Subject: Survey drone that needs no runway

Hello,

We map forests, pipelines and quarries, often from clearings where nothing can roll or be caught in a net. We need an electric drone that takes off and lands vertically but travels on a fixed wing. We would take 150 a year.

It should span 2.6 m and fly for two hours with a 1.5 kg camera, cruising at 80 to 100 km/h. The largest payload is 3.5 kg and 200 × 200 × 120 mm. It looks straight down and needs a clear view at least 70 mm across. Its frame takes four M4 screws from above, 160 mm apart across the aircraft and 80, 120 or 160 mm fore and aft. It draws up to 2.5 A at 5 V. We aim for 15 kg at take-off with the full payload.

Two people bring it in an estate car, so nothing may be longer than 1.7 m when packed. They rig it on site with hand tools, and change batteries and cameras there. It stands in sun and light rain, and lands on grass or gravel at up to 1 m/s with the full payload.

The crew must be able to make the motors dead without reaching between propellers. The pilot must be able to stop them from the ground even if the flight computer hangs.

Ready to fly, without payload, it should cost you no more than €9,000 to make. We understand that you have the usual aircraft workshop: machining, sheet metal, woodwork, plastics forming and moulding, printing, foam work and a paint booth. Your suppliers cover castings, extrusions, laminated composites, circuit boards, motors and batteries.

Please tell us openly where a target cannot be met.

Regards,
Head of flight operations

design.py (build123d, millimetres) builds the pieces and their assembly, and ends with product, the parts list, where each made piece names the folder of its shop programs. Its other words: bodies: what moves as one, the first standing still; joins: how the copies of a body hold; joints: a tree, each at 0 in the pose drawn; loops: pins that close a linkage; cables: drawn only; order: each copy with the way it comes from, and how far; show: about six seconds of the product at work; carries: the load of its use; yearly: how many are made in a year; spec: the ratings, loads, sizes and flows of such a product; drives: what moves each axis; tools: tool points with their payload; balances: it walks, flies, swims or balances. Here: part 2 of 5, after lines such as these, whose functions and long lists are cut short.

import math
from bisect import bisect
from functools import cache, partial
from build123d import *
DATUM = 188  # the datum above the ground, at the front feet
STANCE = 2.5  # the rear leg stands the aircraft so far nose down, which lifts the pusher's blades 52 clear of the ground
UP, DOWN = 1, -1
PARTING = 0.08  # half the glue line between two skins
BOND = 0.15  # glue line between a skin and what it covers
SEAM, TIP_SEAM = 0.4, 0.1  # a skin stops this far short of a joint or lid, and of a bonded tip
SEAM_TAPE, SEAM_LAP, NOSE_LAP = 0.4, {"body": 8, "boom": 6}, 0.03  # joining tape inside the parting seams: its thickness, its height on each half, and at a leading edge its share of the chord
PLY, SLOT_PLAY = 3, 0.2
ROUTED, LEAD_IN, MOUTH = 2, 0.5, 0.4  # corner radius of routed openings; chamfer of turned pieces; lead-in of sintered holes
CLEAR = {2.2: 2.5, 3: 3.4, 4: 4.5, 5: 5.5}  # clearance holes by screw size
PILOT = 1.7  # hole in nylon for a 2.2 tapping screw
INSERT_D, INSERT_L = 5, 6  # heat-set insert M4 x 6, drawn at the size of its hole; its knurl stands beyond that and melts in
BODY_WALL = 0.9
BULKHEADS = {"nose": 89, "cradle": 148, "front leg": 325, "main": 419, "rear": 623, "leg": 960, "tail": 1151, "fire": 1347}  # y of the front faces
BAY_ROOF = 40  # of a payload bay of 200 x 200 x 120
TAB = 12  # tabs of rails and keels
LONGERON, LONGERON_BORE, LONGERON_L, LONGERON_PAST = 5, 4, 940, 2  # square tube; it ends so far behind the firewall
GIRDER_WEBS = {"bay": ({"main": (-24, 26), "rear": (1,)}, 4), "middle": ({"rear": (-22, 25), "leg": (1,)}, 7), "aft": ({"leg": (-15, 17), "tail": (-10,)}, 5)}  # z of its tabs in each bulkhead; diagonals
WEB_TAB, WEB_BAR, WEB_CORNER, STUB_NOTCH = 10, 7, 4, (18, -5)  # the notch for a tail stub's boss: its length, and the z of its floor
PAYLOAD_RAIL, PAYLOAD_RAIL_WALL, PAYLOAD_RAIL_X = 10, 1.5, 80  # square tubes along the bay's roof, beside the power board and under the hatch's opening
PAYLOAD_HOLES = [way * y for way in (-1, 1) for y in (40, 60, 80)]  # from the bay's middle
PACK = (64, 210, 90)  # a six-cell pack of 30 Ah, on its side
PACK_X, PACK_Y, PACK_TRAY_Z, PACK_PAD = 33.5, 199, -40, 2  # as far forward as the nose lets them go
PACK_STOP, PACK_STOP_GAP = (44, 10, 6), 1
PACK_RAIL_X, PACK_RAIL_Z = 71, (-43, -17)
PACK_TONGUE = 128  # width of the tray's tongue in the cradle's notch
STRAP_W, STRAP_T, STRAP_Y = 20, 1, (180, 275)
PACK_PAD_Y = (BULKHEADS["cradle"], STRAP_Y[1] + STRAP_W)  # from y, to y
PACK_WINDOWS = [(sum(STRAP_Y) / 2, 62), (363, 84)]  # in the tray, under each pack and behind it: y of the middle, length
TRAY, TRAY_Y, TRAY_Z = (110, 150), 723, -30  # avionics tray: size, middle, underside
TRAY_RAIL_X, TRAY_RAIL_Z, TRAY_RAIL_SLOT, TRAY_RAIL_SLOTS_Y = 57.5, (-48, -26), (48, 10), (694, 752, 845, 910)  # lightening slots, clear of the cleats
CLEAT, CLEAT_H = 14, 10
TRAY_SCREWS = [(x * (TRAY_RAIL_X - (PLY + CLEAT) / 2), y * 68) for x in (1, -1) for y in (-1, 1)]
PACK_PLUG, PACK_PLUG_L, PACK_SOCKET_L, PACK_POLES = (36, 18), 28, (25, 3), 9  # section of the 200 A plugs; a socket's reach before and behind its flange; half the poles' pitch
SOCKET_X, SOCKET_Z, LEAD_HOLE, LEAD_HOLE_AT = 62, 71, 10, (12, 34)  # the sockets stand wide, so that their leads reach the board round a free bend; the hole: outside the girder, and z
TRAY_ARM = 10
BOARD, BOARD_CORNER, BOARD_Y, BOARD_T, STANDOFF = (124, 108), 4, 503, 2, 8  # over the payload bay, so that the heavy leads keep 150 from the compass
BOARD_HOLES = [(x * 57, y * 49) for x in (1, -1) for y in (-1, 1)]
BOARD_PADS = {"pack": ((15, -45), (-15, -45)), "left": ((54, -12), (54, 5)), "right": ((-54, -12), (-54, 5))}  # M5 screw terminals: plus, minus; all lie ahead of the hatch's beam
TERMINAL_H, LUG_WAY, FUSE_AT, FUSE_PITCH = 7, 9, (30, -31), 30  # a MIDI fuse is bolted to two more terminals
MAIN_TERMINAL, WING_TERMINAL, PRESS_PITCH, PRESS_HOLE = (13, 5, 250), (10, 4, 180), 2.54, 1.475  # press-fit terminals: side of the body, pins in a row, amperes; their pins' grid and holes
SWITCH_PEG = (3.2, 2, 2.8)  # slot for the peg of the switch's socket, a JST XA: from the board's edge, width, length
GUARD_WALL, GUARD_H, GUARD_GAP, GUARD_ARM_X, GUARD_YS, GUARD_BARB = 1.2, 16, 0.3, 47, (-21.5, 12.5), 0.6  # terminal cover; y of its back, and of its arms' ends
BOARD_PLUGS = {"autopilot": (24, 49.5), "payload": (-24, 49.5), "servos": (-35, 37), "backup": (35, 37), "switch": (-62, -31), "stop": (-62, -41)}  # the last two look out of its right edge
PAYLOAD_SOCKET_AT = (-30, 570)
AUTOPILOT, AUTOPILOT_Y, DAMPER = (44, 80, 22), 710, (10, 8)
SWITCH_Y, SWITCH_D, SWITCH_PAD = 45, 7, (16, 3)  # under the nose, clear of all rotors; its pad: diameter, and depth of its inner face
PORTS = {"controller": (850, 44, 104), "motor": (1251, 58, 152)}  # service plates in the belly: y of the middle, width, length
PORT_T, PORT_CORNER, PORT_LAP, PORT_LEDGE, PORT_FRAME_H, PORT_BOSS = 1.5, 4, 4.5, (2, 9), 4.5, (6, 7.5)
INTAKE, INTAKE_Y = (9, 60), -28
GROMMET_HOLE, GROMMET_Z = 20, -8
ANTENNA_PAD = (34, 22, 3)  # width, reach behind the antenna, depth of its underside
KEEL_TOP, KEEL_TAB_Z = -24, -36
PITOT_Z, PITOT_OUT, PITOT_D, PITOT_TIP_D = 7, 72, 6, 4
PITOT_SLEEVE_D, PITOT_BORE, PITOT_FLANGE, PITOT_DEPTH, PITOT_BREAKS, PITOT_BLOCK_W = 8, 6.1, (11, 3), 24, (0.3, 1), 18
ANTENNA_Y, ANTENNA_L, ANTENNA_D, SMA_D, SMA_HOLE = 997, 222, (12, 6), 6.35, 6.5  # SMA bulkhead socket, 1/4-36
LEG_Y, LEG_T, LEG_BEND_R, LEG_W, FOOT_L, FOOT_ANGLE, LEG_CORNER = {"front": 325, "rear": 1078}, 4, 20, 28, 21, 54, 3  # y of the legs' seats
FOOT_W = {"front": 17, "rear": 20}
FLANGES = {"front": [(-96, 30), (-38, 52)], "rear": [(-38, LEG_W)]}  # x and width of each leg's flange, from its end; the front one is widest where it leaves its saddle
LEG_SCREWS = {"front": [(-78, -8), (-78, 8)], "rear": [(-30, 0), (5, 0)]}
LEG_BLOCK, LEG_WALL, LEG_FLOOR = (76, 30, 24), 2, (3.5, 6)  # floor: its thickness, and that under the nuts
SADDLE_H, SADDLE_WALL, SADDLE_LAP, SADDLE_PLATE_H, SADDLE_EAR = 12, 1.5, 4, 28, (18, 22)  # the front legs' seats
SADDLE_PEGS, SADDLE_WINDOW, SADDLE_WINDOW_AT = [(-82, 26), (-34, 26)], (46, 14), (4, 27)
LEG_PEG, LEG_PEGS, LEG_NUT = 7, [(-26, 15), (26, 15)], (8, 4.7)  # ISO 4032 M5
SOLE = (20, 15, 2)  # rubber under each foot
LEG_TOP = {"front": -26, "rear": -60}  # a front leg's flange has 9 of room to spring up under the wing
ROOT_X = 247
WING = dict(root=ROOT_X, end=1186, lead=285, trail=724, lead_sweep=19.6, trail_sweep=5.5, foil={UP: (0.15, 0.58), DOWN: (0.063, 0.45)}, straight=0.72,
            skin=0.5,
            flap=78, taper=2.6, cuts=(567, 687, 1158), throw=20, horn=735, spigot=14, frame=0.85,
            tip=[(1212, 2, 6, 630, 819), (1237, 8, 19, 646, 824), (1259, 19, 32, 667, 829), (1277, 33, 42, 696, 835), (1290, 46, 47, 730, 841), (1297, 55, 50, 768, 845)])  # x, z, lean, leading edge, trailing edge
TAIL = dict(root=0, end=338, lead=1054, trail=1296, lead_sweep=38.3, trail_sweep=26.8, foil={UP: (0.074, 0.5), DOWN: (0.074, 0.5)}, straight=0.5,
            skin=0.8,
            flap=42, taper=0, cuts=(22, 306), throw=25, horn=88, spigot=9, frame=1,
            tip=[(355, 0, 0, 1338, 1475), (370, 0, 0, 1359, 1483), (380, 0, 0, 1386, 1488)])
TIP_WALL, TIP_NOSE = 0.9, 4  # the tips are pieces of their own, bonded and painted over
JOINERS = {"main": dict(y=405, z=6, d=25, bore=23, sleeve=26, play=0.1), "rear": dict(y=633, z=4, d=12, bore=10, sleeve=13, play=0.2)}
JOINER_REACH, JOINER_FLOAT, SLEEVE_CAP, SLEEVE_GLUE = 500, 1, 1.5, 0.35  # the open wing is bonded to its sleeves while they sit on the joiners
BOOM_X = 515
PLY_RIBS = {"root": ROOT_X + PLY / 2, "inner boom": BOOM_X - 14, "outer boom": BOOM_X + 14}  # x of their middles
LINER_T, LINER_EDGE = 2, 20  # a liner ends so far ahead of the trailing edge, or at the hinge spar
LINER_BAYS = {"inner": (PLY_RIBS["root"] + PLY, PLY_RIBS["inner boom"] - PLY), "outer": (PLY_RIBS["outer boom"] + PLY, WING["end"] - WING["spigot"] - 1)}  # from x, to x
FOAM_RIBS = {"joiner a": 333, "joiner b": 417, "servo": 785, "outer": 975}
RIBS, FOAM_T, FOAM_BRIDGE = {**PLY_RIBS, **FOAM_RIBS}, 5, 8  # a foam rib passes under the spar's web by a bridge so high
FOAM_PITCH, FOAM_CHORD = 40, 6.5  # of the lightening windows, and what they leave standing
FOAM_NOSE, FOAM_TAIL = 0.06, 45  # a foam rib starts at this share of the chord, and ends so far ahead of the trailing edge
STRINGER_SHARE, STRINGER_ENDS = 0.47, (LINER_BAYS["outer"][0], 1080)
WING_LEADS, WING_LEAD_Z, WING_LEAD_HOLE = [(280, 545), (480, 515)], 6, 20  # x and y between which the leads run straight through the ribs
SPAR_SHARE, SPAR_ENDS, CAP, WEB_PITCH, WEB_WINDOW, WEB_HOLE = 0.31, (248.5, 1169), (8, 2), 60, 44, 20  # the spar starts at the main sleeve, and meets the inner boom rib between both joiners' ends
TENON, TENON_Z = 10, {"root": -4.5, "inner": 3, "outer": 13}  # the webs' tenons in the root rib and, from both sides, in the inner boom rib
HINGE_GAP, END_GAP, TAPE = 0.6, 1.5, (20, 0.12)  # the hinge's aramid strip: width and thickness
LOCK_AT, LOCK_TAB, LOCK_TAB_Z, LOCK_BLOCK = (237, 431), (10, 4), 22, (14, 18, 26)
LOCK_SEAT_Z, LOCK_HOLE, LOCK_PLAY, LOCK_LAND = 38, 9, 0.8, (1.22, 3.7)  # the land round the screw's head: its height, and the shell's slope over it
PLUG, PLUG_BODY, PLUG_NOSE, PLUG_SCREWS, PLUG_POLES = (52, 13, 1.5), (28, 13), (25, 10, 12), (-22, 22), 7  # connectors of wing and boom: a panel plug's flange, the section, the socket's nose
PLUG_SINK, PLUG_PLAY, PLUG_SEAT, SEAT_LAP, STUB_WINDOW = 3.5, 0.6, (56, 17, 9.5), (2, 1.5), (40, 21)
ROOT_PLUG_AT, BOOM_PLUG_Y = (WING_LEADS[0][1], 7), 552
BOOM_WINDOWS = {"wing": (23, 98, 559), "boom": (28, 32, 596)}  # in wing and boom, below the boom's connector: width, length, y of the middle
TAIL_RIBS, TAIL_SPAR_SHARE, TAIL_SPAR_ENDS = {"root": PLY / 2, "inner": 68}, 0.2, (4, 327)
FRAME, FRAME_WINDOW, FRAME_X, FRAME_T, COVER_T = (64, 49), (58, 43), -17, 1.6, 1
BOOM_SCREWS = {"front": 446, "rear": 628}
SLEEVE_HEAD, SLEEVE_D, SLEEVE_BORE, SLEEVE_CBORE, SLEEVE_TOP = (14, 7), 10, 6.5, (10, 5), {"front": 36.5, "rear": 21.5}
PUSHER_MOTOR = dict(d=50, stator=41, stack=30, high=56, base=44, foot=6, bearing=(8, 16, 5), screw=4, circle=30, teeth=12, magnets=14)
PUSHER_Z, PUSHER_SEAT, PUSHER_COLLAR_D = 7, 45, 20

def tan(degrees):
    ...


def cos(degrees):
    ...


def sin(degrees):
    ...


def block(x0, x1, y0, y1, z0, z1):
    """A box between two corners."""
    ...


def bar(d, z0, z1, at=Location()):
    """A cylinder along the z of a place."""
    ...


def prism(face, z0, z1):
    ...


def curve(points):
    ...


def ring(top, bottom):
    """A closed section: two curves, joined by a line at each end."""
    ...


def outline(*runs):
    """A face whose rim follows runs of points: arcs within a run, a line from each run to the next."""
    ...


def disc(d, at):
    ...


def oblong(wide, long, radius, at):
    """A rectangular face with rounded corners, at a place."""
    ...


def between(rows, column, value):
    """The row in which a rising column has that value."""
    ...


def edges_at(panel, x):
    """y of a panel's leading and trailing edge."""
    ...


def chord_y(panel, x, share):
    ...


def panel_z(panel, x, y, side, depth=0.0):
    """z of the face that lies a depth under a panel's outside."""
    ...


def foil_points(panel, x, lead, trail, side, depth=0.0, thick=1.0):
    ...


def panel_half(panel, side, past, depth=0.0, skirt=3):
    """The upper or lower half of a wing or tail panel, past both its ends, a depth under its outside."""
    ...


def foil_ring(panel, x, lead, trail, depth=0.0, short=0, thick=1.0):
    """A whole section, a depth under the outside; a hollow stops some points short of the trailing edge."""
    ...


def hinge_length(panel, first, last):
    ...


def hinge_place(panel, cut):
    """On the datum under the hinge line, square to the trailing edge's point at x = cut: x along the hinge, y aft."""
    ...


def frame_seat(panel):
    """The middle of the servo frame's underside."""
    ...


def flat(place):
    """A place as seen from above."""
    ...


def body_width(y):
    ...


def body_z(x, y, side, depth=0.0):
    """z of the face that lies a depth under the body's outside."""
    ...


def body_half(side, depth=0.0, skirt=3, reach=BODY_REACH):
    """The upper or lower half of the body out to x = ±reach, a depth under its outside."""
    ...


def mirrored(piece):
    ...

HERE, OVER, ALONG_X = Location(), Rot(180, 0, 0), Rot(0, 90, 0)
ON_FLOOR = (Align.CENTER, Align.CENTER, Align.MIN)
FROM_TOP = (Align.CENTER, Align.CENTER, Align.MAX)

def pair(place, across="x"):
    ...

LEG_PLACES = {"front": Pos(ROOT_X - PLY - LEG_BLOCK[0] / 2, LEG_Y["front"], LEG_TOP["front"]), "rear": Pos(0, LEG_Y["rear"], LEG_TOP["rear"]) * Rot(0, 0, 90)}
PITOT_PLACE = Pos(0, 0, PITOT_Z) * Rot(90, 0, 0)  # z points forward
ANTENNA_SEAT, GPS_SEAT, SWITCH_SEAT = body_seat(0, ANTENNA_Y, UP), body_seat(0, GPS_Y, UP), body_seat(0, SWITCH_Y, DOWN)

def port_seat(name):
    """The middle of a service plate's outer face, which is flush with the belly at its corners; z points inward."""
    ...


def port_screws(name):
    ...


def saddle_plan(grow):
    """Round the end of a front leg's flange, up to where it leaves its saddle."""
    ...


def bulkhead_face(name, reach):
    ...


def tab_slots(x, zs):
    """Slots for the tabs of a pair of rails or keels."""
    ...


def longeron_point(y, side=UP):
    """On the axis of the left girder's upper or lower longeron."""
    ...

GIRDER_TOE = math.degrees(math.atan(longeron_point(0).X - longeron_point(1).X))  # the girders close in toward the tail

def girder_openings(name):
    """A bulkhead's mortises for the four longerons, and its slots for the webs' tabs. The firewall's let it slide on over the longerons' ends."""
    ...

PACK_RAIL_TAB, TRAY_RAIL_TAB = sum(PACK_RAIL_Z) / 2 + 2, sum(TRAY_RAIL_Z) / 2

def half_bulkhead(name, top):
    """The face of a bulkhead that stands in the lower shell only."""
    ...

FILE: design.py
def make_pack_cradle():
    # Carries the front of the packs' tray; the packs slide through it into the nose
    with BuildPart() as plate:
        with BuildSketch():
            add(half_bulkhead("cradle", 0))
            add(tab_slots(PACK_RAIL_X, [PACK_RAIL_TAB]), mode=Mode.SUBTRACT)
            with Locations((0, PACK_TRAY_Z - PLY)):
                RectangleRounded(2 * PACK_X + PACK[0] + 2, PACK[2], 1.5, align=(Align.CENTER, Align.MIN), mode=Mode.SUBTRACT)
        extrude(amount=PLY / 2, both=True)
    return plate.part


FRAME_TAB_Z = 12


def peg_holes(pegs):
    return [disc(LEG_PEG + SLOT_PLAY, Pos(*peg)) for peg in pegs]


def make_front_leg_frame():
    # Stands on both front legs' saddles, joins them under the packs' tray, and takes the legs' moments
    (middle, _, seat), rails = LEG_PLACES["front"].position, PACK_RAIL_X + PLY / 2 + 0.05
    both = lambda places: [(way * (middle + x), seat + z) for x, z in places for way in (1, -1)]
    notch = saddle_plan(1 + SADDLE_WALL + SADDLE_LAP + 0.5).bounding_box()
    with BuildPart() as plate:
        with BuildSketch():
            add(bulkhead_face("front leg", ROOT_X - PLY))
            with Locations((ROOT_X - PLY, FRAME_TAB_Z), (PLY - ROOT_X, FRAME_TAB_Z)):
                Rectangle(2 * PLY, TAB)
            half = [(rails, PACK_RAIL_Z[0]), (rails, 0), (130, 45), (130, 120)]
            Polygon(*half, *[(-u, z) for u, z in half[::-1]], align=None, mode=Mode.SUBTRACT)
            with Locations(both([(notch.center().X, SADDLE_H)])):
                Rectangle(notch.size.X, 100, align=(Align.CENTER, Align.MAX), mode=Mode.SUBTRACT)
            add(peg_holes(both(SADDLE_PEGS)), mode=Mode.SUBTRACT)
            with Locations((0, -71)):
                SlotOverall(130, 28, mode=Mode.SUBTRACT)
            with Locations(both([SADDLE_WINDOW_AT])):
                SlotOverall(*SADDLE_WINDOW, mode=Mode.SUBTRACT)
        extrude(amount=PLY / 2, both=True)
    return plate.part


def lead_hole(name):
    """x and z of the hole for small leads in one of the bay's bulkheads."""
    return round(longeron_point(BULKHEADS[name]).X) + LEAD_HOLE_AT[0], LEAD_HOLE_AT[1]


def bay_openings(name):
    """What the bay's two bulkheads share: the girders' and the payload rails' mortises, and a hole for small leads on each side."""
    rails = [oblong(PAYLOAD_RAIL + SLOT_PLAY, PAYLOAD_RAIL + SLOT_PLAY, 0, at) for at in pair(Pos(PAYLOAD_RAIL_X, BAY_ROOF + PAYLOAD_RAIL / 2))]
    return girder_openings(name) + rails + [disc(LEAD_HOLE, at) for at in pair(Pos(*lead_hole(name)))]


def make_main_bulkhead():
    # Ties the wing joints to the body, and carries the packs' sockets
    with BuildPart() as plate:
        with BuildSketch():
            add(bulkhead_face("main", ROOT_X - PLY))
            add(tab_slots(PACK_RAIL_X, [PACK_RAIL_TAB]) + bay_openings("main"), mode=Mode.SUBTRACT)
            with Locations((0, 3)):
                RectangleRounded(124, 86, 14, mode=Mode.SUBTRACT)
            with Locations((0, 74)):
                SlotOverall(64, 30, mode=Mode.SUBTRACT)
            with Locations((0, -74)):
                SlotOverall(150, 32, mode=Mode.SUBTRACT)
            with Locations((SOCKET_X, SOCKET_Z), (-SOCKET_X, SOCKET_Z)):
                Rectangle(PACK_PLUG[0] + SLOT_PLAY, PACK_PLUG[1] + SLOT_PLAY, mode=Mode.SUBTRACT)
            with Locations((175, 9), (-175, 9)):
                SlotOverall(70, 28, mode=Mode.SUBTRACT)
            with Locations((98, -9), (-98, -9)):
                SlotOverall(70, 26, rotation=90, mode=Mode.SUBTRACT)
        extrude(amount=PLY / 2, both=True)
    return plate.part


def make_rear_bulkhead():
    # Closes the payload bay; the signal leads pass above the bay, the pusher's leads beside it
    with BuildPart() as plate:
        with BuildSketch():
            add(bulkhead_face("rear", ROOT_X - PLY))
            add(tab_slots(TRAY_RAIL_X, [TRAY_RAIL_TAB]) + bay_openings("rear"), mode=Mode.SUBTRACT)
            with Locations((0, 61)):
                SlotOverall(132, 32, mode=Mode.SUBTRACT)
            with Locations((0, 6)):
                RectangleRounded(148, 52, 14, mode=Mode.SUBTRACT)
            with Locations((0, -72)):
                SlotOverall(140, 26, mode=Mode.SUBTRACT)
            with Locations((119, -16), (-119, -16)):
                RectangleRounded(18, 28, 7, mode=Mode.SUBTRACT)
        extrude(amount=PLY / 2, both=True)
    return plate.part


KEEL_X = (LEG_BLOCK[1] + PLY) / 2


def make_leg_bulkhead():
    # Hands the keels' load to the girders, and carries the tray's rails
    with BuildPart() as plate:
        with BuildSketch():
            add(bulkhead_face("leg", body_width(BULKHEADS["leg"]) - 6))
            add(tab_slots(TRAY_RAIL_X, [TRAY_RAIL_TAB]) + tab_slots(KEEL_X, [KEEL_TAB_Z]) + girder_openings("leg"), mode=Mode.SUBTRACT)
            with Locations((0, 9)):
                SlotOverall(116, 64, mode=Mode.SUBTRACT)
        extrude(amount=PLY / 2, both=True)
    return plate.part


def make_tail_bulkhead():
    # Backs the tail stubs' bosses, ends the keels, and shields the body from the motor's cooling air and spray
    with BuildPart() as plate:
        with BuildSketch():
            add(bulkhead_face("tail", body_width(BULKHEADS["tail"]) - 3))
            add(tab_slots(KEEL_X, [KEEL_TAB_Z]) + girder_openings("tail"), mode=Mode.SUBTRACT)
            with Locations((0, GROMMET_Z)):
                Circle(GROMMET_HOLE / 2, mode=Mode.SUBTRACT)
        extrude(amount=PLY / 2, both=True)
    return plate.part


FIREWALL_SCREWS = [Pos(0, PUSHER_Z) * at for at in PolarLocations(PUSHER_MOTOR["circle"] / 2, 4, 45).local_locations]


def make_firewall():
    # Mortised on the four longerons: they spread toward the nose, so the thrust seats it on them. The pusher motor hangs on its front; cooling air leaves through its vents. Anodised against the carbon
    with BuildPart() as plate:
        with BuildSketch():
            add(bulkhead_face("fire", body_width(BULKHEADS["fire"]) - 4))
            with Locations((0, PUSHER_Z)):
                Circle(PUSHER_COLLAR_D / 2 + 0.5, mode=Mode.SUBTRACT)
            with Locations(FIREWALL_SCREWS):
                Circle(CLEAR[4] / 2, mode=Mode.SUBTRACT)
            add(girder_openings("fire"), mode=Mode.SUBTRACT)
            with Locations((31, 0.5), (-31, 0.5)):
                SlotOverall(17, 13, rotation=90, mode=Mode.SUBTRACT)
            with Locations((0, -21)):
                SlotOverall(34, 9, mode=Mode.SUBTRACT)
        extrude(amount=PLY / 2, both=True)
    return plate.part


def rail(front, rear, zs, tabs):
    """A rail between two bulkheads, with its tabs; x is the aircraft's y."""
    y0, y1 = BULKHEADS[front] + PLY, BULKHEADS[rear]
    with BuildPart() as plate:
        with BuildSketch():
            with Locations(((y0 + y1) / 2, sum(zs) / 2)):
                Rectangle(y1 - y0, zs[1] - zs[0])
            with Locations([(y, z) for y in (y0, y1) for z in tabs]):
                Rectangle(2 * PLY, TAB)
        extrude(amount=PLY / 2, both=True)
    return plate.part


def lattice_window(*corners):
    """The rounded window between three bars whose middles join these corners."""
    sides = [(corners[k - 1] - corners[k - 2]).length for k in range(3)]
    centre = sum((corner * side for corner, side in zip(corners, sides)), Vector()) / sum(sides)
    radius = (corners[1] - corners[0]).cross(corners[2] - corners[0]).length / sum(sides)
    face = outline(*[[tuple(centre + (corner - centre) * (1 - WEB_BAR / 2 / radius))] for corner in corners])
    return face.fillet_2d(WEB_CORNER, face.vertices())


def girder_web(name):
    # Tabbed into two bulkheads, and bonded to a longeron along each edge; x runs along the girder from the main bulkhead
    tabs, diagonals = GIRDER_WEBS[name]
    (front, rear), along, shoulder = tabs, lambda y: (y - BULKHEADS["main"]) / cos(GIRDER_TOE), PLY / 2 * sin(GIRDER_TOE)
    y0, y1 = BULKHEADS[front] + PLY + shoulder, BULKHEADS[rear] - shoulder
    edge = lambda y, side, inward=0: (along(y), longeron_point(y, side).Z - side * (LONGERON / 2 + PARTING + inward))
    sleeve = JOINERS["rear"]
    first, last = y0 + WEB_BAR + sleeve["sleeve"] * (name == "middle"), y1 - WEB_BAR - STUB_NOTCH[0] * (name == "aft")
    knots = [(first, DOWN), *[(first + (last - first) * k / diagonals, (-1) ** k) for k in range(diagonals + 1)], (last, -(-1) ** diagonals)]
    knots = [Vector(edge(y, side, WEB_BAR / 4)) for y, side in knots]
    with BuildPart() as web:
        with BuildSketch():
            Polygon(edge(y0, DOWN), edge(y1, DOWN), edge(y1, UP), edge(y0, UP), align=None)
            with Locations([(along(y), z) for y, zs in zip((y0, y1), tabs.values()) for z in zs]):
                Rectangle(2 * PLY, WEB_TAB)
            add([lattice_window(*corners) for corners in zip(knots, knots[1:], knots[2:])], mode=Mode.SUBTRACT)
            if name == "middle":
                with Locations((along(y0), sleeve["z"])):
                    SlotCenterToCenter(2 * (sleeve["y"] - y0), sleeve["sleeve"] + 1, mode=Mode.SUBTRACT)  # round the rear joiner's sleeve
            if name == "aft":
                with Locations((along(y1), STUB_NOTCH[1])):
                    RectangleRounded(2 * STUB_NOTCH[0], 60, WEB_CORNER, align=(Align.CENTER, Align.MIN), mode=Mode.SUBTRACT)
        extrude(amount=PLY / 2, both=True)
    return web.part


def make_bay_web():
    return girder_web("bay")


def make_middle_web():
    return girder_web("middle")


def make_aft_web():
    return girder_web("aft")


def make_longeron():
    # Threaded through the bulkheads, and bonded to them and to the webs with epoxy
    with BuildPart() as longeron:
        Box(LONGERON, LONGERON, LONGERON_L, align=FROM_TOP)
        chamfer(longeron.edges().group_by(Axis.Z)[0] + longeron.edges().group_by(Axis.Z)[-1], 0.3)
        Hole(LONGERON_BORE / 2)
    return longeron.part


def make_pack_rail():
    return rail("cradle", "main", PACK_RAIL_Z, [PACK_RAIL_TAB])


def make_tray_rail():
    with BuildPart() as plate:
        add(rail("rear", "leg", TRAY_RAIL_Z, [TRAY_RAIL_TAB]))
        with BuildSketch():
            with Locations([(y, sum(TRAY_RAIL_Z) / 2) for y in TRAY_RAIL_SLOTS_Y]):
                SlotOverall(*TRAY_RAIL_SLOT)
        extrude(amount=PLY, both=True, mode=Mode.SUBTRACT)
    return plate.part


def make_keel():
    # One on each side of the rear leg's block, from bulkhead to bulkhead along the belly
    y0, y1 = BULKHEADS["leg"] + PLY, BULKHEADS["tail"]
    belly = [(y, body_z(KEEL_X + PLY / 2, y, DOWN, BODY_WALL + BOND)) for y in (y0 + (y1 - y0) * k / 8 for k in range(9))]
    with BuildPart() as plate:
        with BuildSketch():
            add(outline(belly, [(y1, KEEL_TOP)], [(y0, KEEL_TOP)]))
            with Locations((y0, KEEL_TAB_Z), (y1, KEEL_TAB_Z)):
                Rectangle(2 * PLY, TAB)
            add(peg_holes([(LEG_Y["rear"] + x, LEG_TOP["rear"] + z) for x, z in LEG_PEGS]), mode=Mode.SUBTRACT)
            with Locations((y0 + 40, -43)):
                SlotOverall(56, 16, mode=Mode.SUBTRACT)
        extrude(amount=PLY / 2, both=True)
    return plate.part


PACK_TRAY = (2 * PACK_RAIL_X - PLY, BULKHEADS["main"] - BULKHEADS["cradle"] - PLY)
PACK_TRAY_Y = BULKHEADS["main"] - PACK_TRAY[1] / 2


def make_pack_tray():
    # The floor under the packs, notched and slotted for their straps. Its tongue lies on the cradle
    with BuildPart() as tray:
        with BuildSketch():
            Rectangle(*PACK_TRAY)
            with Locations((0, -PACK_TRAY[1] / 2)):
                Rectangle(PACK_TONGUE, 2 * PLY)
            with Locations([(x, y - PACK_TRAY_Y) for x in (-PACK_TRAY[0] / 2, 0, PACK_TRAY[0] / 2) for y in STRAP_Y]):
                RectangleRounded(8, STRAP_W + 4, 1.5, mode=Mode.SUBTRACT)
            for y, long in PACK_WINDOWS:
                with Locations((PACK_X, y - PACK_TRAY_Y), (-PACK_X, y - PACK_TRAY_Y)):
                    RectangleRounded(44, long, 12, mode=Mode.SUBTRACT)
        extrude(amount=-PLY)
    return tray.part


def make_pack_pad():
    # Non-slip foam under a pack. It reaches over the cradle, so that the pack's weight bears there
    with BuildPart() as pad:
        with BuildSketch():
            RectangleRounded(PACK[0] - 8, PACK_PAD_Y[1] - PACK_PAD_Y[0], 5)
        extrude(amount=PACK_PAD)
    return pad.part


def make_pack_stop():
    # Bonded on the tray behind a pack, which slides up its ramp and drops in front of it; the straps hold the pack down
    wide, long, high = PACK_STOP
    with BuildPart() as stop:
        with BuildSketch(Plane.YZ):
            Polygon((0, 0), (long, 0), (long, 1.5), (3, high), (0, high), align=None)
        extrude(amount=wide / 2, both=True)
    return stop.part


PAYLOAD_RAIL_L = BULKHEADS["rear"] + PLY - BULKHEADS["main"]


def make_payload_rail():
    # Mortised through both bulkheads. The payload is offered from below, and hangs on four M4 screws that go in through the hatch; a narrow one brings its own plate
    with BuildPart() as rail:
        with BuildSketch(Plane.XZ):
            Rectangle(PAYLOAD_RAIL, PAYLOAD_RAIL)
            Rectangle(PAYLOAD_RAIL - 2 * PAYLOAD_RAIL_WALL, PAYLOAD_RAIL - 2 * PAYLOAD_RAIL_WALL, mode=Mode.SUBTRACT)
        extrude(amount=PAYLOAD_RAIL_L / 2, both=True)
        with Locations([(0, y) for y in PAYLOAD_HOLES]):
            Hole(CLEAR[4] / 2)
    return rail.part


def make_power_tray():
    # Its arms are bonded on the payload rails, between their holes; its tail carries the payload's socket
    with BuildPart() as tray:
        with BuildSketch():
            RectangleRounded(BOARD[0] + 2, BOARD[1] + 2, BOARD_CORNER)
            with GridLocations(0, 2 * BOARD_HOLES[1][1], 1, 2):
                Rectangle(2 * PAYLOAD_RAIL_X + PAYLOAD_RAIL, TRAY_ARM)
            with Locations((PAYLOAD_SOCKET_AT[0] - 6, PAYLOAD_SOCKET_AT[1] - BOARD_Y - 6)):
                RectangleRounded(18, 26, 3)
            with Locations(BOARD_HOLES):
                Circle(CLEAR[3] / 2, mode=Mode.SUBTRACT)
            RectangleRounded(100, 76, 14, mode=Mode.SUBTRACT)
        extrude(amount=PLY)
    return tray.part


def make_avionics_tray():
    with BuildPart() as tray:
        with BuildSketch():
            RectangleRounded(*TRAY, 6)
            with Locations(TRAY_SCREWS):
                Circle(CLEAR[4] / 2, mode=Mode.SUBTRACT)
            with Locations((0, AUTOPILOT_Y - TRAY_Y)):
                RectangleRounded(40, 48, 10, mode=Mode.SUBTRACT)
        extrude(amount=PLY)
    return tray.part


def make_cleat():
    # Bonded to a rail or wall; a tray is screwed to its insert
    with BuildPart() as cleat:
        Box(CLEAT, CLEAT, CLEAT_H, align=FROM_TOP)
        fillet(cleat.edges().filter_by(Axis.Z), 1)
        CounterSinkHole(INSERT_D / 2, INSERT_D / 2 + MOUTH)
    return cleat.part


def rib_edge(z_at, x, y0, y1, side, thick):
    """The edge of a rib from y0 to y1, clear of the skin at both its faces."""
    ys = [y0 + (y1 - y0) * (0.15 * k / 16 + 0.85 * (k / 16) ** 2) for k in range(17)]
    return [(y, side * min(side * z_at(x + face, y, side) for face in (-thick / 2, thick / 2))) for y in ys]


def rib_face(z_at, x, y0, y1, thick=PLY):
    return outline(rib_edge(z_at, x, y0, y1, DOWN, thick), rib_edge(z_at, x, y0, y1, UP, thick)[::-1])


def lock_slot():
    return oblong(LOCK_TAB[0] + LOCK_PLAY, LOCK_TAB[1] + LOCK_PLAY, 0, Pos(LOCK_AT[1], LOCK_TAB_Z))


def sleeve_holes(glue):
    return [disc(size["sleeve"] + glue, Pos(size["y"], size["z"])) for size in JOINERS.values()]


def make_stub_rib():
    # Closes the body at a wing joint. The socket is drawn out through its window on its leads, and plugged before the wing is pushed home
    x = ROOT_X - PLY / 2
    with BuildPart() as rib:
        with BuildSketch():
            add(rib_face(lambda *at: body_z(*at, BODY_WALL + BOND), x, WING["lead"] + 5, WING["trail"] - 20))
            add([lock_slot(), oblong(*STUB_WINDOW, 6, Pos(*ROOT_PLUG_AT)), *sleeve_holes(2 * BOND)], mode=Mode.SUBTRACT)
            with Locations((BULKHEADS["front leg"] + PLY / 2, FRAME_TAB_Z)):
                Rectangle(PLY + SLOT_PLAY, TAB + SLOT_PLAY, mode=Mode.SUBTRACT)
            with Locations((478, 10)):
                SlotOverall(50, 28, mode=Mode.SUBTRACT)
        extrude(amount=PLY / 2, both=True)
    return rib.part

def make_connector_seat():
    # Bonded through a wing's root rib. The plug is screwed into it from outside, and draws out on its leads
    (long, wide, deep), (lap, thick), face = PLUG_SEAT, SEAT_LAP, PLUG_SINK
    with BuildPart() as seat:
        with BuildSketch(Plane.XY.offset(face)):
            RectangleRounded(long, wide, 2)
        extrude(amount=-deep)
        with BuildSketch(Plane.XY.offset(face - PLY)):
            RectangleRounded(long + 2 * lap, wide + 2 * lap, 2 + lap)
        extrude(amount=-thick)
        Box(PLUG[0] + PLUG_PLAY, PLUG[1] + PLUG_PLAY, face, align=ON_FLOOR, mode=Mode.SUBTRACT)
        Box(PLUG_BODY[0] + PLUG_PLAY, PLUG_BODY[1] + PLUG_PLAY, deep, align=FROM_TOP, mode=Mode.SUBTRACT)
        with Locations([(x, 0) for x in PLUG_SCREWS]):
            Hole(PILOT / 2)
    return seat.part


def make_lock_block():
    # The wing's tab slides into it, and the lock screw goes through both. Its land is sealed to the shell round the screw's head
    with BuildPart() as lock:
        Box(*LOCK_BLOCK, align=FROM_TOP)
        with Locations((0, 0, LOCK_TAB_Z - LOCK_SEAT_Z - LOCK_PLAY / 2)):
            Box(LOCK_BLOCK[0], LOCK_TAB[0] + LOCK_PLAY, LOCK_TAB[1] + LOCK_PLAY, mode=Mode.SUBTRACT)
        mouth = [edge for face in lock.faces().filter_by(Axis.X) for wire in face.inner_wires() for edge in wire.edges()]
        chamfer(mouth, 0.6)
        CounterSinkHole(CLEAR[4] / 2, CLEAR[4] / 2 + MOUTH)
        with BuildSketch():
            Rectangle(*LOCK_BLOCK[:2])
            Circle(LOCK_HOLE / 2, mode=Mode.SUBTRACT)
        extrude(amount=2 * LOCK_LAND[0])
        split(bisect_by=Plane(Pos(0, 0, LOCK_LAND[0]) * Rot(-LOCK_LAND[1], 0, 0)), keep=Keep.BOTTOM)
    return lock.part


def nut_seats(name, wide):
    """Pads that stand on a leg's seat, and what is cut out of them for the nuts and screws."""
    places = [Pos(*at) for at in LEG_SCREWS[name]]
    pocket = Face(Wire.make_polygon([Vector((LEG_NUT[0] / 2 + 0.1) / cos(30), 0).rotate(Axis.Z, 60 * k) for k in range(6)]))
    cuts = [prism(pocket, LEG_FLOOR[1], LEG_FLOOR[1] + 6), bar(CLEAR[5], 0, LEG_FLOOR[1]), Solid.make_cone(CLEAR[5] / 2 + MOUTH, CLEAR[5] / 2, MOUTH)]
    return [block(-7, 7, -wide / 2, wide / 2, 0, LEG_FLOOR[1] + 4).moved(at) for at in places], [cut.moved(at) for cut in cuts for at in places]


def make_leg_block():
    # Hard point for the rear leg: its sole stands through the belly and is sealed in with adhesive, its pegs go into the keels, and it holds two nuts
    (long, wide, high), (pads, nuts) = LEG_BLOCK, nut_seats("rear", LEG_BLOCK[1] - LEG_WALL)
    with BuildPart() as hard:
        with BuildSketch():
            RectangleRounded(long, wide, ROUTED)
        extrude(amount=high)
        with BuildSketch(Plane.XY.offset(LEG_FLOOR[0])):
            RectangleRounded(long - 2 * LEG_WALL, wide - 2 * LEG_WALL, 3)
            with Locations((LEG_BLOCK[0] / 2 - LEG_BEND_R, 0)):
                Rectangle(LEG_WALL, wide, mode=Mode.SUBTRACT)  # a web over the flange's heel
        extrude(amount=high, mode=Mode.SUBTRACT)
        add(pads)
        add(nuts, mode=Mode.SUBTRACT)
        with Locations([Pos(x, way * wide / 2, z) * Rot(-90 * way, 0, 0) for x, z in LEG_PEGS for way in (1, -1)]):
            Cylinder(LEG_PEG / 2, PLY, align=ON_FLOOR)
        chamfer(hard.edges().group_by(Axis.Y)[0] + hard.edges().group_by(Axis.Y)[-1], MOUTH)
    return hard.part


@cache
def make_left_leg_saddle():
    # Holds the end of a front leg's flange in a recess of the belly, and leaves the rest free to spring. The leg frame stands on it; its plate is pegged and bonded to that frame, and its ear to the stub rib
    (end, _), (edge, _), rib = *FLANGES["front"], LEG_BLOCK[0] / 2
    (pads, nuts), rim = nut_seats("front", 18), 1 + SADDLE_WALL
    belly = lambda depth: body_half(DOWN, depth, reach=200).moved(LEG_PLACES["front"].inverse())
    with BuildPart() as saddle:
        add(prism(saddle_plan(rim), -60, SADDLE_H) & belly(0))
        add((prism(saddle_plan(rim + SADDLE_LAP), -60, SADDLE_H) & belly(BODY_WALL + BOND)) - belly(BODY_WALL + BOND + SADDLE_WALL))  # lap on the shell
        extrude(saddle_plan(rim), SADDLE_H)
        add(prism(saddle_plan(1), -60, 0), mode=Mode.SUBTRACT)
        with BuildSketch(Plane.XY.offset(LEG_FLOOR[0])):
            add(saddle_plan(1))
            with Locations((edge, 0)):
                Rectangle(10, 80, mode=Mode.SUBTRACT)  # the bar over which the leg bends
                Rectangle(200, 2 * PLY, mode=Mode.SUBTRACT)  # under plate and frame
        extrude(amount=SADDLE_H, mode=Mode.SUBTRACT)
        add(pads)
        add(nuts, mode=Mode.SUBTRACT)
        with BuildSketch(Plane.XZ):
            with Locations((end, SADDLE_H)):
                Rectangle(rib - end, SADDLE_PLATE_H, align=(Align.MIN, Align.MIN))
            with Locations(SADDLE_WINDOW_AT):
                SlotOverall(*SADDLE_WINDOW, mode=Mode.SUBTRACT)
        extrude(amount=LEG_WALL)
        add(block(rib - LEG_WALL, rib, -SADDLE_EAR[0], 0, SADDLE_H + SADDLE_PLATE_H - SADDLE_EAR[1], SADDLE_H + SADDLE_PLATE_H))
        with Locations([Pos(x, 0, z) * Rot(-90, 0, 0) for x, z in SADDLE_PEGS]):
            Cone(LEG_PEG / 2, LEG_PEG / 2 - 0.1, PLY, align=ON_FLOOR)
    return saddle.part


def make_right_leg_saddle():
    return mirrored(make_left_leg_saddle())


TIPPING_Y = LEG_Y["front"] - SOLE[1] / 2 + LEG_CORNER  # where the front soles touch the ground


def leg_sizes(name):
    """x of the leg's inner face, and the z at which its straight part begins and ends."""
    inner, outside = LEG_BLOCK[0] / 2 + 0.5, LEG_BEND_R + LEG_T
    toe = inner + outside - (outside + SOLE[2]) * cos(FOOT_ANGLE) + FOOT_L * sin(FOOT_ANGLE)
    ground = DATUM + (LEG_Y["rear"] + toe - TIPPING_Y) * tan(STANCE) * (name == "rear")
    return inner, -outside, -ground - LEG_TOP[name] + (outside + SOLE[2]) * sin(FOOT_ANGLE) + FOOT_L * cos(FOOT_ANGLE)


def flange_edge(name):
    """One edge of a leg's flange, from its end to the bend."""
    return [(x, wide / 2) for x, wide in [*FLANGES[name], (leg_sizes(name)[0] - LEG_BEND_R, LEG_W)]]


def leg(name):
    """A tapered spring with a flange at the top and its foot bent outward.
    Landing at 1 m/s and 17.5 kg, a front leg gives 7 with its foot held and 18 if it skates, at 17 and 8 g; even on a rigid seat it reaches no more than 475 of its 503 MPa."""
    x, top, knee = leg_sizes(name)
    middle, radius, plan = x + LEG_T / 2, LEG_BEND_R + LEG_T / 2, [*flange_edge(name), (100, LEG_W / 2)]
    with BuildPart() as strip:
        with BuildSketch(Plane.XZ):
            with BuildLine():
                flange = Line((plan[0][0], -LEG_T / 2), (middle - radius, -LEG_T / 2))
                bend = JernArc(flange @ 1, (1, 0), radius, -90)
                shank = Line(bend @ 1, (middle, knee))
                ankle = JernArc(shank @ 1, (0, -1), radius, FOOT_ANGLE)
                PolarLine(ankle @ 1, FOOT_L, direction=ankle % 1)
            trace(line_width=LEG_T)
        extrude(amount=LEG_W, both=True)
        with BuildSketch():
            Polygon(*[(u, -y) for u, y in plan], *plan[::-1], align=None)
        extrude(amount=DATUM, both=True, mode=Mode.INTERSECT)
        with BuildSketch(Plane.YZ):
            half = [(FOOT_W[name] / 2, knee - 2 * FOOT_L), (FOOT_W[name] / 2, knee), (LEG_W / 2, top), (LEG_W, top), (LEG_W, 1)]
            Polygon(*half, *[(-y, z) for y, z in half[::-1]], align=None)
        extrude(amount=100, both=True, mode=Mode.INTERSECT)
        corners = strip.edges().filter_by(GeomType.LINE).filter_by(lambda edge: abs(edge.length - LEG_T) < 0.001).sort_by(Axis.X)
        fillet([*corners[:2], *corners[-2:]], LEG_CORNER)
        with Locations(LEG_SCREWS[name]):
            Hole(CLEAR[5] / 2, LEG_T + 1)
    return strip.part


def make_front_leg():
    return leg("front")


def make_rear_leg():
    return leg("rear")


def sole_at(name):
    """On the underside of a leg's foot, at its toe."""
    x, top, knee = leg_sizes(name)
    return Pos(x - top, 0, knee) * Rot(0, -90 - FOOT_ANGLE, 0) * Pos(SOLE[0] / 2 - FOOT_L, 0, -top)


def make_sole():
    # Keeps a foot from skating and wearing
    with BuildPart() as sole:
        with BuildSketch():
            RectangleRounded(*SOLE[:2], LEG_CORNER)
        extrude(amount=SOLE[2])
    return sole.part


def make_pitot_block():
    # Fills the upper shell's nose round the pitot sleeve
    with BuildPart() as nose:
        add(block(-PITOT_BLOCK_W / 2, PITOT_BLOCK_W / 2, -5, PITOT_DEPTH, 0.5, PITOT_Z + 8))
        add(body_half(UP, BODY_WALL + BOND, reach=150), mode=Mode.INTERSECT)
        add(bar(PITOT_SLEEVE_D + 0.1, -PITOT_DEPTH - 1, 5, PITOT_PLACE), mode=Mode.SUBTRACT)
    return nose.part


def make_pitot_sleeve():
    with BuildPart() as sleeve:
        Cylinder(PITOT_SLEEVE_D / 2, PITOT_DEPTH, align=FROM_TOP)
        Cylinder(PITOT_FLANGE[0] / 2, PITOT_FLANGE[1], align=ON_FLOOR)
        chamfer(sleeve.edges().group_by(Axis.Z)[0], PITOT_BREAKS[0])
        chamfer(sleeve.edges().group_by(Axis.Z)[-1], PITOT_BREAKS[1])
        Hole(PITOT_BORE / 2)
    return sleeve.part


def make_antenna_pad():
    # Spreads the rod antenna's load over the shell and into the leg bulkhead
    wide, behind, deep = ANTENNA_PAD
    with BuildPart() as pad:
        add(block(-wide / 2, wide / 2, BULKHEADS["leg"] + PLY, ANTENNA_Y + behind, 20, 80))
        add(body_half(UP, BODY_WALL + BOND, reach=150), mode=Mode.INTERSECT)
        add([bar(200, -60, -deep, ANTENNA_SEAT), bar(SMA_HOLE, -10, 5, ANTENNA_SEAT)], mode=Mode.SUBTRACT)
    return pad.part


def make_switch_pad():
    # Gives the arming switch a flat seat in the chin
    with BuildPart() as pad:
        add(bar(SWITCH_PAD[0], -SWITCH_PAD[1], 0, SWITCH_SEAT))
        add(body_half(DOWN, BODY_WALL + BOND, reach=150), mode=Mode.INTERSECT)
        add(bar(SWITCH_D + 0.2, -10, 5, SWITCH_SEAT), mode=Mode.SUBTRACT)
    return pad.part


def port_frame(name):
    # Bonded inside the belly round a service window: a flat ledge for the plate, and bosses for its screws
    (_, wide, long), seat = PORTS[name], port_seat(name)
    room = lambda dx, dy, z0, z1: prism(oblong(wide + 2 * dx, long + 2 * dy, PORT_CORNER, HERE), z0, z1).moved(seat)
    with BuildPart() as frame:
        add(room(PORT_LAP, PORT_LAP, -12, PORT_FRAME_H))
        add(body_half(DOWN, BODY_WALL + BOND, reach=150), mode=Mode.INTERSECT)
        add([room(SEAM, SEAM, -20, PORT_T), room(-PORT_LEDGE[0], -PORT_LEDGE[1], -20, 20)], mode=Mode.SUBTRACT)
        add([bar(PORT_BOSS[0], PORT_T + 1, PORT_BOSS[1], seat * at) for at in port_screws(name)])
        add([bar(PILOT, 0, PORT_BOSS[1], seat * at) for at in port_screws(name)], mode=Mode.SUBTRACT)
    return frame.part


def make_controller_port_frame():
    return port_frame("controller")


def make_motor_port_frame():
    return port_frame("motor")


def port_plate(name, openings):
    with BuildPart() as plate:
        with BuildSketch():
            RectangleRounded(*PORTS[name][1:], PORT_CORNER)
            add([disc(CLEAR[2.2], at) for at in port_screws(name)] + openings, mode=Mode.SUBTRACT)
        extrude(amount=PORT_T)
    return plate.part


def make_controller_plate():
    # Cools the pusher's controller, and comes off with it
    return port_plate("controller", [])


def make_motor_plate():
    # Lets the cooling air in; the pusher motor goes in and out through its window
    return port_plate("motor", [oblong(*INTAKE, 4, Pos(x, INTAKE_Y)) for x in (-15, 0, 15)])


def make_power_board():
    # Fuses, switches and measures the current of both wings and the pusher, and makes 5 V for avionics and payload
    with BuildPart() as board:
        with BuildSketch():
            RectangleRounded(*BOARD, BOARD_CORNER)
            with Locations(BOARD_HOLES):
                Circle(1.6, mode=Mode.SUBTRACT)
            fuse = [(FUSE_AT[0] + way * FUSE_PITCH / 2, FUSE_AT[1]) for way in (-1, 1)]
            for (_, count, _), places in ((MAIN_TERMINAL, [*BOARD_PADS["pack"], *fuse]), (WING_TERMINAL, [*BOARD_PADS["left"], *BOARD_PADS["right"]])):
                with Locations(places):
                    with GridLocations(PRESS_PITCH, PRESS_PITCH, count, count):
                        Circle(PRESS_HOLE / 2, mode=Mode.SUBTRACT)
            with Locations((BOARD_PLUGS["switch"][0] + SWITCH_PEG[0], BOARD_PLUGS["switch"][1])):
                SlotOverall(SWITCH_PEG[2], SWITCH_PEG[1], rotation=90, mode=Mode.SUBTRACT)
        extrude(amount=BOARD_T)
    return board.part


def make_terminal_cover():
    # Snaps over the board's edges, and hides its terminals and main fuse, with a barrier between the poles of each pair; z = 0 is the board's top
    side, front, (back, rear) = BOARD[0] / 2 + GUARD_GAP, -BOARD[1] / 2 - GUARD_GAP - GUARD_WALL, GUARD_YS
    outside, foot, (_, plus), (_, minus) = side + GUARD_WALL, -BOARD_T - 2, *BOARD_PADS["left"]
    half, (arm_front, arm_rear) = [(outside, front), (outside, rear), (GUARD_ARM_X, rear), (GUARD_ARM_X, back)], (BOARD_PLUGS["switch"][1] + 6, plus - LUG_WAY / 2)
    with BuildPart() as cover:
        with BuildSketch(Plane.XY.offset(foot)) as plan:
            Polygon(*half, *[(-x, y) for x, y in half[::-1]], align=None)
        extrude(amount=GUARD_H + GUARD_WALL - foot)
        with BuildSketch(Plane.XY.offset(foot)):
            add(plan.sketch_local)
            offset(amount=-GUARD_WALL, kind=Kind.INTERSECTION)
        extrude(amount=GUARD_H - foot, mode=Mode.SUBTRACT)
        add(block(-side, side, front + GUARD_WALL, rear, foot, 3), mode=Mode.SUBTRACT)  # over the small parts
        add(block(-GUARD_WALL / 2, GUARD_WALL / 2, front, BOARD_PADS["pack"][0][1] + 6, 0, GUARD_H))
        add(block(-outside, -side, front, arm_front, foot, 9), mode=Mode.SUBTRACT)  # for the two small plugs
        for way in (1, -1):
            add(block(way * GUARD_ARM_X, way * side, (plus + minus - GUARD_WALL) / 2, (plus + minus + GUARD_WALL) / 2, 3, GUARD_H))
            add(block(way * (GUARD_ARM_X + 3), way * side, (plus + minus - GUARD_WALL) / 2, (plus + minus + GUARD_WALL) / 2, 0, 3))
            add([block(way * side, way * outside, y - LUG_WAY / 2, y + LUG_WAY / 2, foot, GUARD_H) for y in (plus, minus)], mode=Mode.SUBTRACT)  # for the wing's leads
            add([block(way * (outside - 12), way * outside, front, front + 6, foot, 13), block(way * side, way * outside, arm_front - 1, arm_front, foot, GUARD_H)], mode=Mode.SUBTRACT)  # for a pack lead; beside the catch
            with BuildSketch(Plane.XZ.offset(-arm_rear)):
                Polygon(*[(way * x, z) for x, z in ((side, foot), (side, -BOARD_T - 0.1), (BOARD[0] / 2 - GUARD_BARB, -BOARD_T - 0.1), (BOARD[0] / 2 - GUARD_BARB, -BOARD_T - 0.5))][::way], align=None)
            extrude(amount=arm_rear - arm_front)
    return cover.part


# ---------------------------------------------------------------- Wings and tail


def skin_openings(panel, side):
    """What is routed out of a skin: its name, and its face seen from above."""
    length, chord = hinge_length(panel, panel["cuts"][0], panel["cuts"][-1]), panel["flap"] + 6
    openings = [("notch for the control surface", oblong(length + END_GAP, chord, 1.6, hinge_place(panel, panel["cuts"][0]) * Pos(length / 2, chord / 2)))]
    if side == DOWN:
        openings.append(("servo window", oblong(*FRAME_WINDOW, 4, flat(frame_seat(panel)))))
    if panel is WING:
        openings += [("hole for a boom sleeve", disc((SLEEVE_HEAD[0] + 0.4 if side == UP else SLEEVE_D + 2), Pos(BOOM_X, y))) for y in BOOM_SCREWS.values()]
    if panel is WING and side == DOWN:
        wide, long, y = BOOM_WINDOWS["wing"]
        openings.append(("window for the boom's connector", oblong(wide, long, 4, Pos(BOOM_X, y))))
    return openings


def skin(panel, side):
    with BuildPart() as half:
        add(panel_half(panel, side, 5))
        add(panel_half(panel, side, 8, panel["skin"], 6), mode=Mode.SUBTRACT)
        add(block(panel["root"] + SEAM, panel["end"] - TIP_SEAM, 0, 1600, side * PARTING, side * 60), mode=Mode.INTERSECT)
        add([prism(face, -60, 60) for _, face in skin_openings(panel, side)], mode=Mode.SUBTRACT)
    return half.part


@cache
def make_left_wing_upper_skin():
    return skin(WING, UP)


@cache
def make_left_wing_lower_skin():
    return skin(WING, DOWN)


def make_right_wing_upper_skin():
    return mirrored(make_left_wing_upper_skin())


def make_right_wing_lower_skin():
    return mirrored(make_left_wing_lower_skin())


@cache
def make_left_tail_upper_skin():
    return skin(TAIL, UP)


@cache
def make_left_tail_lower_skin():
    return skin(TAIL, DOWN)


def make_right_tail_upper_skin():
    return mirrored(make_left_tail_upper_skin())


def make_right_tail_lower_skin():
    return mirrored(make_left_tail_lower_skin())


def nose_tape(panel):
    """Joins a panel's skins along the leading edge, from the root rib to the tip's spigot."""
    def face(x, depth):
        runs = [foil_points(panel, x, *edges_at(panel, x), side, panel["skin"] + BOND + depth) for side in (UP, DOWN)]
        lap = lambda run: curve(run).param_at_point(run[round(18 * math.sqrt(NOSE_LAP))])
        top, bottom = ([curve(run) @ (lap(run) * k / 8) for k in range(9)] for run in runs)
        return top[::-1] + bottom

    with BuildPart() as tape:
        add(Solid.make_loft([ring(face(x, 0), face(x, SEAM_TAPE)) for x in (panel["root"] + PLY + 1, panel["end"] - panel["spigot"] - 1)], ruled=True))
    return tape.part


@cache
def make_left_wing_tape():
    return nose_tape(WING)


def make_right_wing_tape():
    return mirrored(make_left_wing_tape())


def make_tail_tape():
    return nose_tape(TAIL)


def tip(panel):
    """A hollow tip with a spigot that is bonded between the skins."""
    end, seat = panel["end"], panel["skin"] + BOND
    cut = lambda x, depth=0.0, short=0: foil_ring(panel, x, *edges_at(panel, x), depth, short)
    rings = lambda rows, nose=0, *more: [Pos(x, 0, z) * Rot(0, -lean, 0) * foil_ring(panel, 0, lead + nose, trail, *more) for x, z, lean, lead, trail in rows]
    with BuildPart() as part:
        add(Solid.make_loft([cut(end), *rings(panel["tip"])]))
        add(Solid.make_loft([cut(x, seat, 1) for x in (end - panel["spigot"], end)]))
        add(Solid.make_loft(rings([(end + 3, 0, 0, *edges_at(panel, end + 3)), *panel["tip"][:-1]], TIP_NOSE, TIP_WALL, 1)), mode=Mode.SUBTRACT)
        add(Solid.make_loft([cut(x, seat + TIP_WALL, 3) for x in (end - panel["spigot"] - 1, end + 5)]), mode=Mode.SUBTRACT)
    return part.part


@cache
def make_left_wing_tip():
    return tip(WING)


def make_right_wing_tip():
    return mirrored(make_left_wing_tip())


@cache
def make_left_tail_tip():
    return tip(TAIL)


def make_right_tail_tip():
    return mirrored(make_left_tail_tip())


def inner_z(panel, lining=0.0):
    return lambda x, y, side: panel_z(panel, x, y, side, panel["skin"] + BOND + lining)


def hinge_spar_y(panel, x):
    """y of the hinge spar's front face, less a glue line."""
    start = (hinge_place(panel, panel["cuts"][0]) * Pos(0, -PLY - 2 * BOND)).position
    return start.Y + (x - start.X) * tan(panel["trail_sweep"] + panel["taper"])


def rib_end(panel, x, thick=PLY):
    """A rib ends at the hinge spar, or where the section gets too thin."""
    if x > hinge_place(panel, panel["cuts"][0]).position.X:
        return hinge_spar_y(panel, x - thick / 2)
    return edges_at(panel, x - thick / 2)[1] - (LINER_EDGE if thick == PLY else FOAM_TAIL)


def liner_points(x, side, depth):
    """A liner's section from behind the nose tape to the trailing edge, a depth under its own outside."""
    return foil_points(WING, x, *edges_at(WING, x), side, WING["skin"] + BOND + depth)[4:]


def liner_edge(bay):
    """The ends of a liner's rear edge, seen from above."""
    return [Vector(x, hinge_spar_y(WING, x) - SEAM if bay == "outer" else edges_at(WING, x)[1] - LINER_EDGE) for x in LINER_BAYS[bay]]


LINER_WINDOW = (FRAME[0] + 2, FRAME[1] + 2, 6)  # round the servo's frame


def liner(bay, side):
    # Rigid foam sheet, bent warm and bonded all over the skin's inside with polyurethane, under vacuum
    inner, outer = liner_edge(bay)
    with BuildPart() as sheet:
        add(Solid.make_loft([ring(liner_points(x, side, 0), liner_points(x, side, LINER_T)) for x in LINER_BAYS[bay]], ruled=True))
        split(bisect_by=Plane(inner, z_dir=(outer - inner).cross(Vector(0, 0, 1))))
        if (bay, side) == ("outer", DOWN):
            add(prism(oblong(*LINER_WINDOW, HERE), -5, 5).moved(frame_seat(WING)), mode=Mode.SUBTRACT)
    return sheet.part


@cache
def make_left_inner_upper_liner():
    return liner("inner", UP)


def make_right_inner_upper_liner():
    return mirrored(make_left_inner_upper_liner())


@cache
def make_left_inner_lower_liner():
    return liner("inner", DOWN)


def make_right_inner_lower_liner():
    return mirrored(make_left_inner_lower_liner())


@cache
def make_left_outer_upper_liner():
    return liner("outer", UP)


def make_right_outer_upper_liner():
    return mirrored(make_left_outer_upper_liner())


@cache
def make_left_outer_lower_liner():
    return liner("outer", DOWN)


def make_right_outer_lower_liner():
    return mirrored(make_left_outer_lower_liner())


def spar_line(panel, share, ends, wide, lining=0.0):
    """For each side, the two ends of the line under the skin or its liner on which a spar's face lies."""
    return {side: [Vector(x, chord_y(panel, x, share), side * min(side * inner_z(panel, lining)(x, chord_y(panel, x, share) + dy, side) for dy in (-wide / 2, wide / 2))) for x in ends]
            for side in (UP, DOWN)}


SPAR = spar_line(WING, SPAR_SHARE, SPAR_ENDS, CAP[0], LINER_T)
STRINGER = spar_line(WING, STRINGER_SHARE, STRINGER_ENDS, FOAM_T, LINER_T)
TAIL_SPAR = spar_line(TAIL, TAIL_SPAR_SHARE, TAIL_SPAR_ENDS, PLY + 1)


def spar_at(x, side):
    return Vector(between([tuple(p) for p in SPAR[side]], 0, x))


def spar_run(spar):
    """A spar's length seen from above, and its sweep."""
    way = spar[UP][1] - spar[UP][0]
    return math.hypot(way.X, way.Y), math.degrees(math.atan2(way.Y, way.X))


def skew_slot(wide, thick=PLY, sweep=spar_run(SPAR)[1]):
    """The width of a square-cut slot in a plate, through which a strip passes at a sweep."""
    return wide / cos(sweep) + thick * tan(sweep) + SLOT_PLAY


def rib_thickness(x):
    return PLY if x in PLY_RIBS.values() else FOAM_T


def spar_lap(x):
    """z at which a rib's slot meets that of the spar's web."""
    top, bottom = spar_at(x, UP).Z, spar_at(x, DOWN).Z
    return (top + bottom) / 2 if x in PLY_RIBS.values() else bottom + CAP[1] + FOAM_BRIDGE


def mid_depth(x, y):
    return sum(inner_z(WING)(x, y, side) for side in (UP, DOWN)) / 2


AILERON_LEAD_Y = WING_LEADS[1][1] - 6
RIB_WINDOWS = {  # y, z, length, height: for lightness and for the cables
    "root": [(345, 10, 56, 28), (478, 10, 50, 28)], "inner boom": [(WING_LEADS[1][1], WING_LEAD_Z, WING_LEAD_HOLE + 2, WING_LEAD_HOLE + 2), (586, 6, 40, 10)],
    "outer boom": [(418, 8, 28, 18), (AILERON_LEAD_Y + 3, WING_LEAD_Z, 12, 12), (582, 6, 52, 14)], "servo": [], "outer": [],
    **{name: [(round(between(WING_LEADS, 0, x)[1]), WING_LEAD_Z, WING_LEAD_HOLE, WING_LEAD_HOLE)] for name, x in FOAM_RIBS.items() if x < BOOM_X}}
RIB_TENONS = {"root": ["root"], "inner boom": ["inner", "outer"]}  # these two carry the spar's moment to the joiners, and keep their full depth


def foam_windows(u0, u1, edge):
    """Lightening windows along a foam web from u0 to u1, where it is deep enough; edge(u, side) is the z of its rim."""
    count, windows = round((u1 - u0) / FOAM_PITCH), []
    for u in [u0 + (u1 - u0) * (k + 0.5) / count for k in range(count)]:
        long = round((u1 - u0) / count - FOAM_CHORD)
        low, top = (side * min(side * edge(u + way * long / 3, side) for way in (1, -1)) for side in (DOWN, UP))
        high = int(top - low - 2 * FOAM_CHORD)
        if high > 1.5 * FOAM_CHORD:
            windows.append(oblong(long, high, min(long, high) // 2 - 1, Pos(u, (low + top) / 2)))
    return windows


def wing_rib(name):
    # Plywood ribs reach the skins, foam ribs their liners. Notched for the spar's caps, mortised or slotted for its web, and slotted half way for the stringer
    x, thick = RIBS[name], rib_thickness(RIBS[name])
    inside = inner_z(WING, LINER_T * (name in FOAM_RIBS))
    front, lap = chord_y(WING, x + thick, NOSE_LAP / 2), chord_y(WING, x + thick, FOAM_NOSE if name in FOAM_RIBS else NOSE_LAP) + 1
    top, bottom, stringer = spar_at(x, UP), spar_at(x, DOWN), chord_y(WING, x, STRINGER_SHARE)
    slots = [(top.Y, spar_lap(x), skew_slot(PLY, thick))] * (name not in RIB_TENONS)
    slots += [(stringer, mid_depth(x, stringer), skew_slot(FOAM_T, thick, spar_run(STRINGER)[1]))] * (x > STRINGER_ENDS[0])
    with BuildPart() as rib:
        with BuildSketch():
            add(rib_face(inside, x, lap, rib_end(WING, x, thick), thick))
            if name in PLY_RIBS:
                nose = [(y, inner_z(WING, SEAM_TAPE + 2 * BOND)(x + thick / 2, y, side)) for y, side in ((front, DOWN), (lap, DOWN), (lap, UP), (front, UP))]
                Polygon(*nose, align=None)  # inside the tape
            with Locations((top.Y, top.Z + LINER_T), (bottom.Y, bottom.Z - LINER_T)):
                Rectangle(skew_slot(CAP[0], thick), 2 * (LINER_T + CAP[1] + BOND), mode=Mode.SUBTRACT)
            for tenon in RIB_TENONS.get(name, ()):
                with Locations((top.Y, TENON_Z[tenon])):
                    Rectangle(skew_slot(PLY), TENON + SLOT_PLAY, mode=Mode.SUBTRACT)
            for y, z, wide in slots:
                with Locations((y, z - SLOT_PLAY / 2)):
                    Rectangle(wide, 60, align=(Align.CENTER, Align.MIN), mode=Mode.SUBTRACT)
            for y, z, long, high in RIB_WINDOWS[name]:
                with Locations((y, z)):
                    SlotOverall(long, high, mode=Mode.SUBTRACT) if long > high else Circle(high / 2, mode=Mode.SUBTRACT)
            if x <= RIBS["inner boom"]:
                add(sleeve_holes(SLEEVE_GLUE), mode=Mode.SUBTRACT)
            if name.startswith("joiner"):
                sleeves = [(size["y"], size["sleeve"]) for size in JOINERS.values()]
                taken = sorted([(lap, FOAM_CHORD), (top.Y, CAP[0]), (RIB_WINDOWS[name][0][0], WING_LEAD_HOLE), *sleeves])  # y and width
                spans = [(a + (wide + FOAM_CHORD) / 2, b - (other + FOAM_CHORD) / 2) for (a, wide), (b, other) in zip(taken, taken[1:])]
                add([window for span in spans for window in foam_windows(*span, lambda y, side: inside(x, y, side))], mode=Mode.SUBTRACT)
            if name == "root":
                add([lock_slot(), oblong(PLUG_SEAT[0] + 2 * BOND, PLUG_SEAT[1] + 2 * BOND, 2, Pos(*ROOT_PLUG_AT))], mode=Mode.SUBTRACT)
        extrude(amount=thick / 2, both=True)
    return rib.part


def make_root_rib():
    return wing_rib("root")
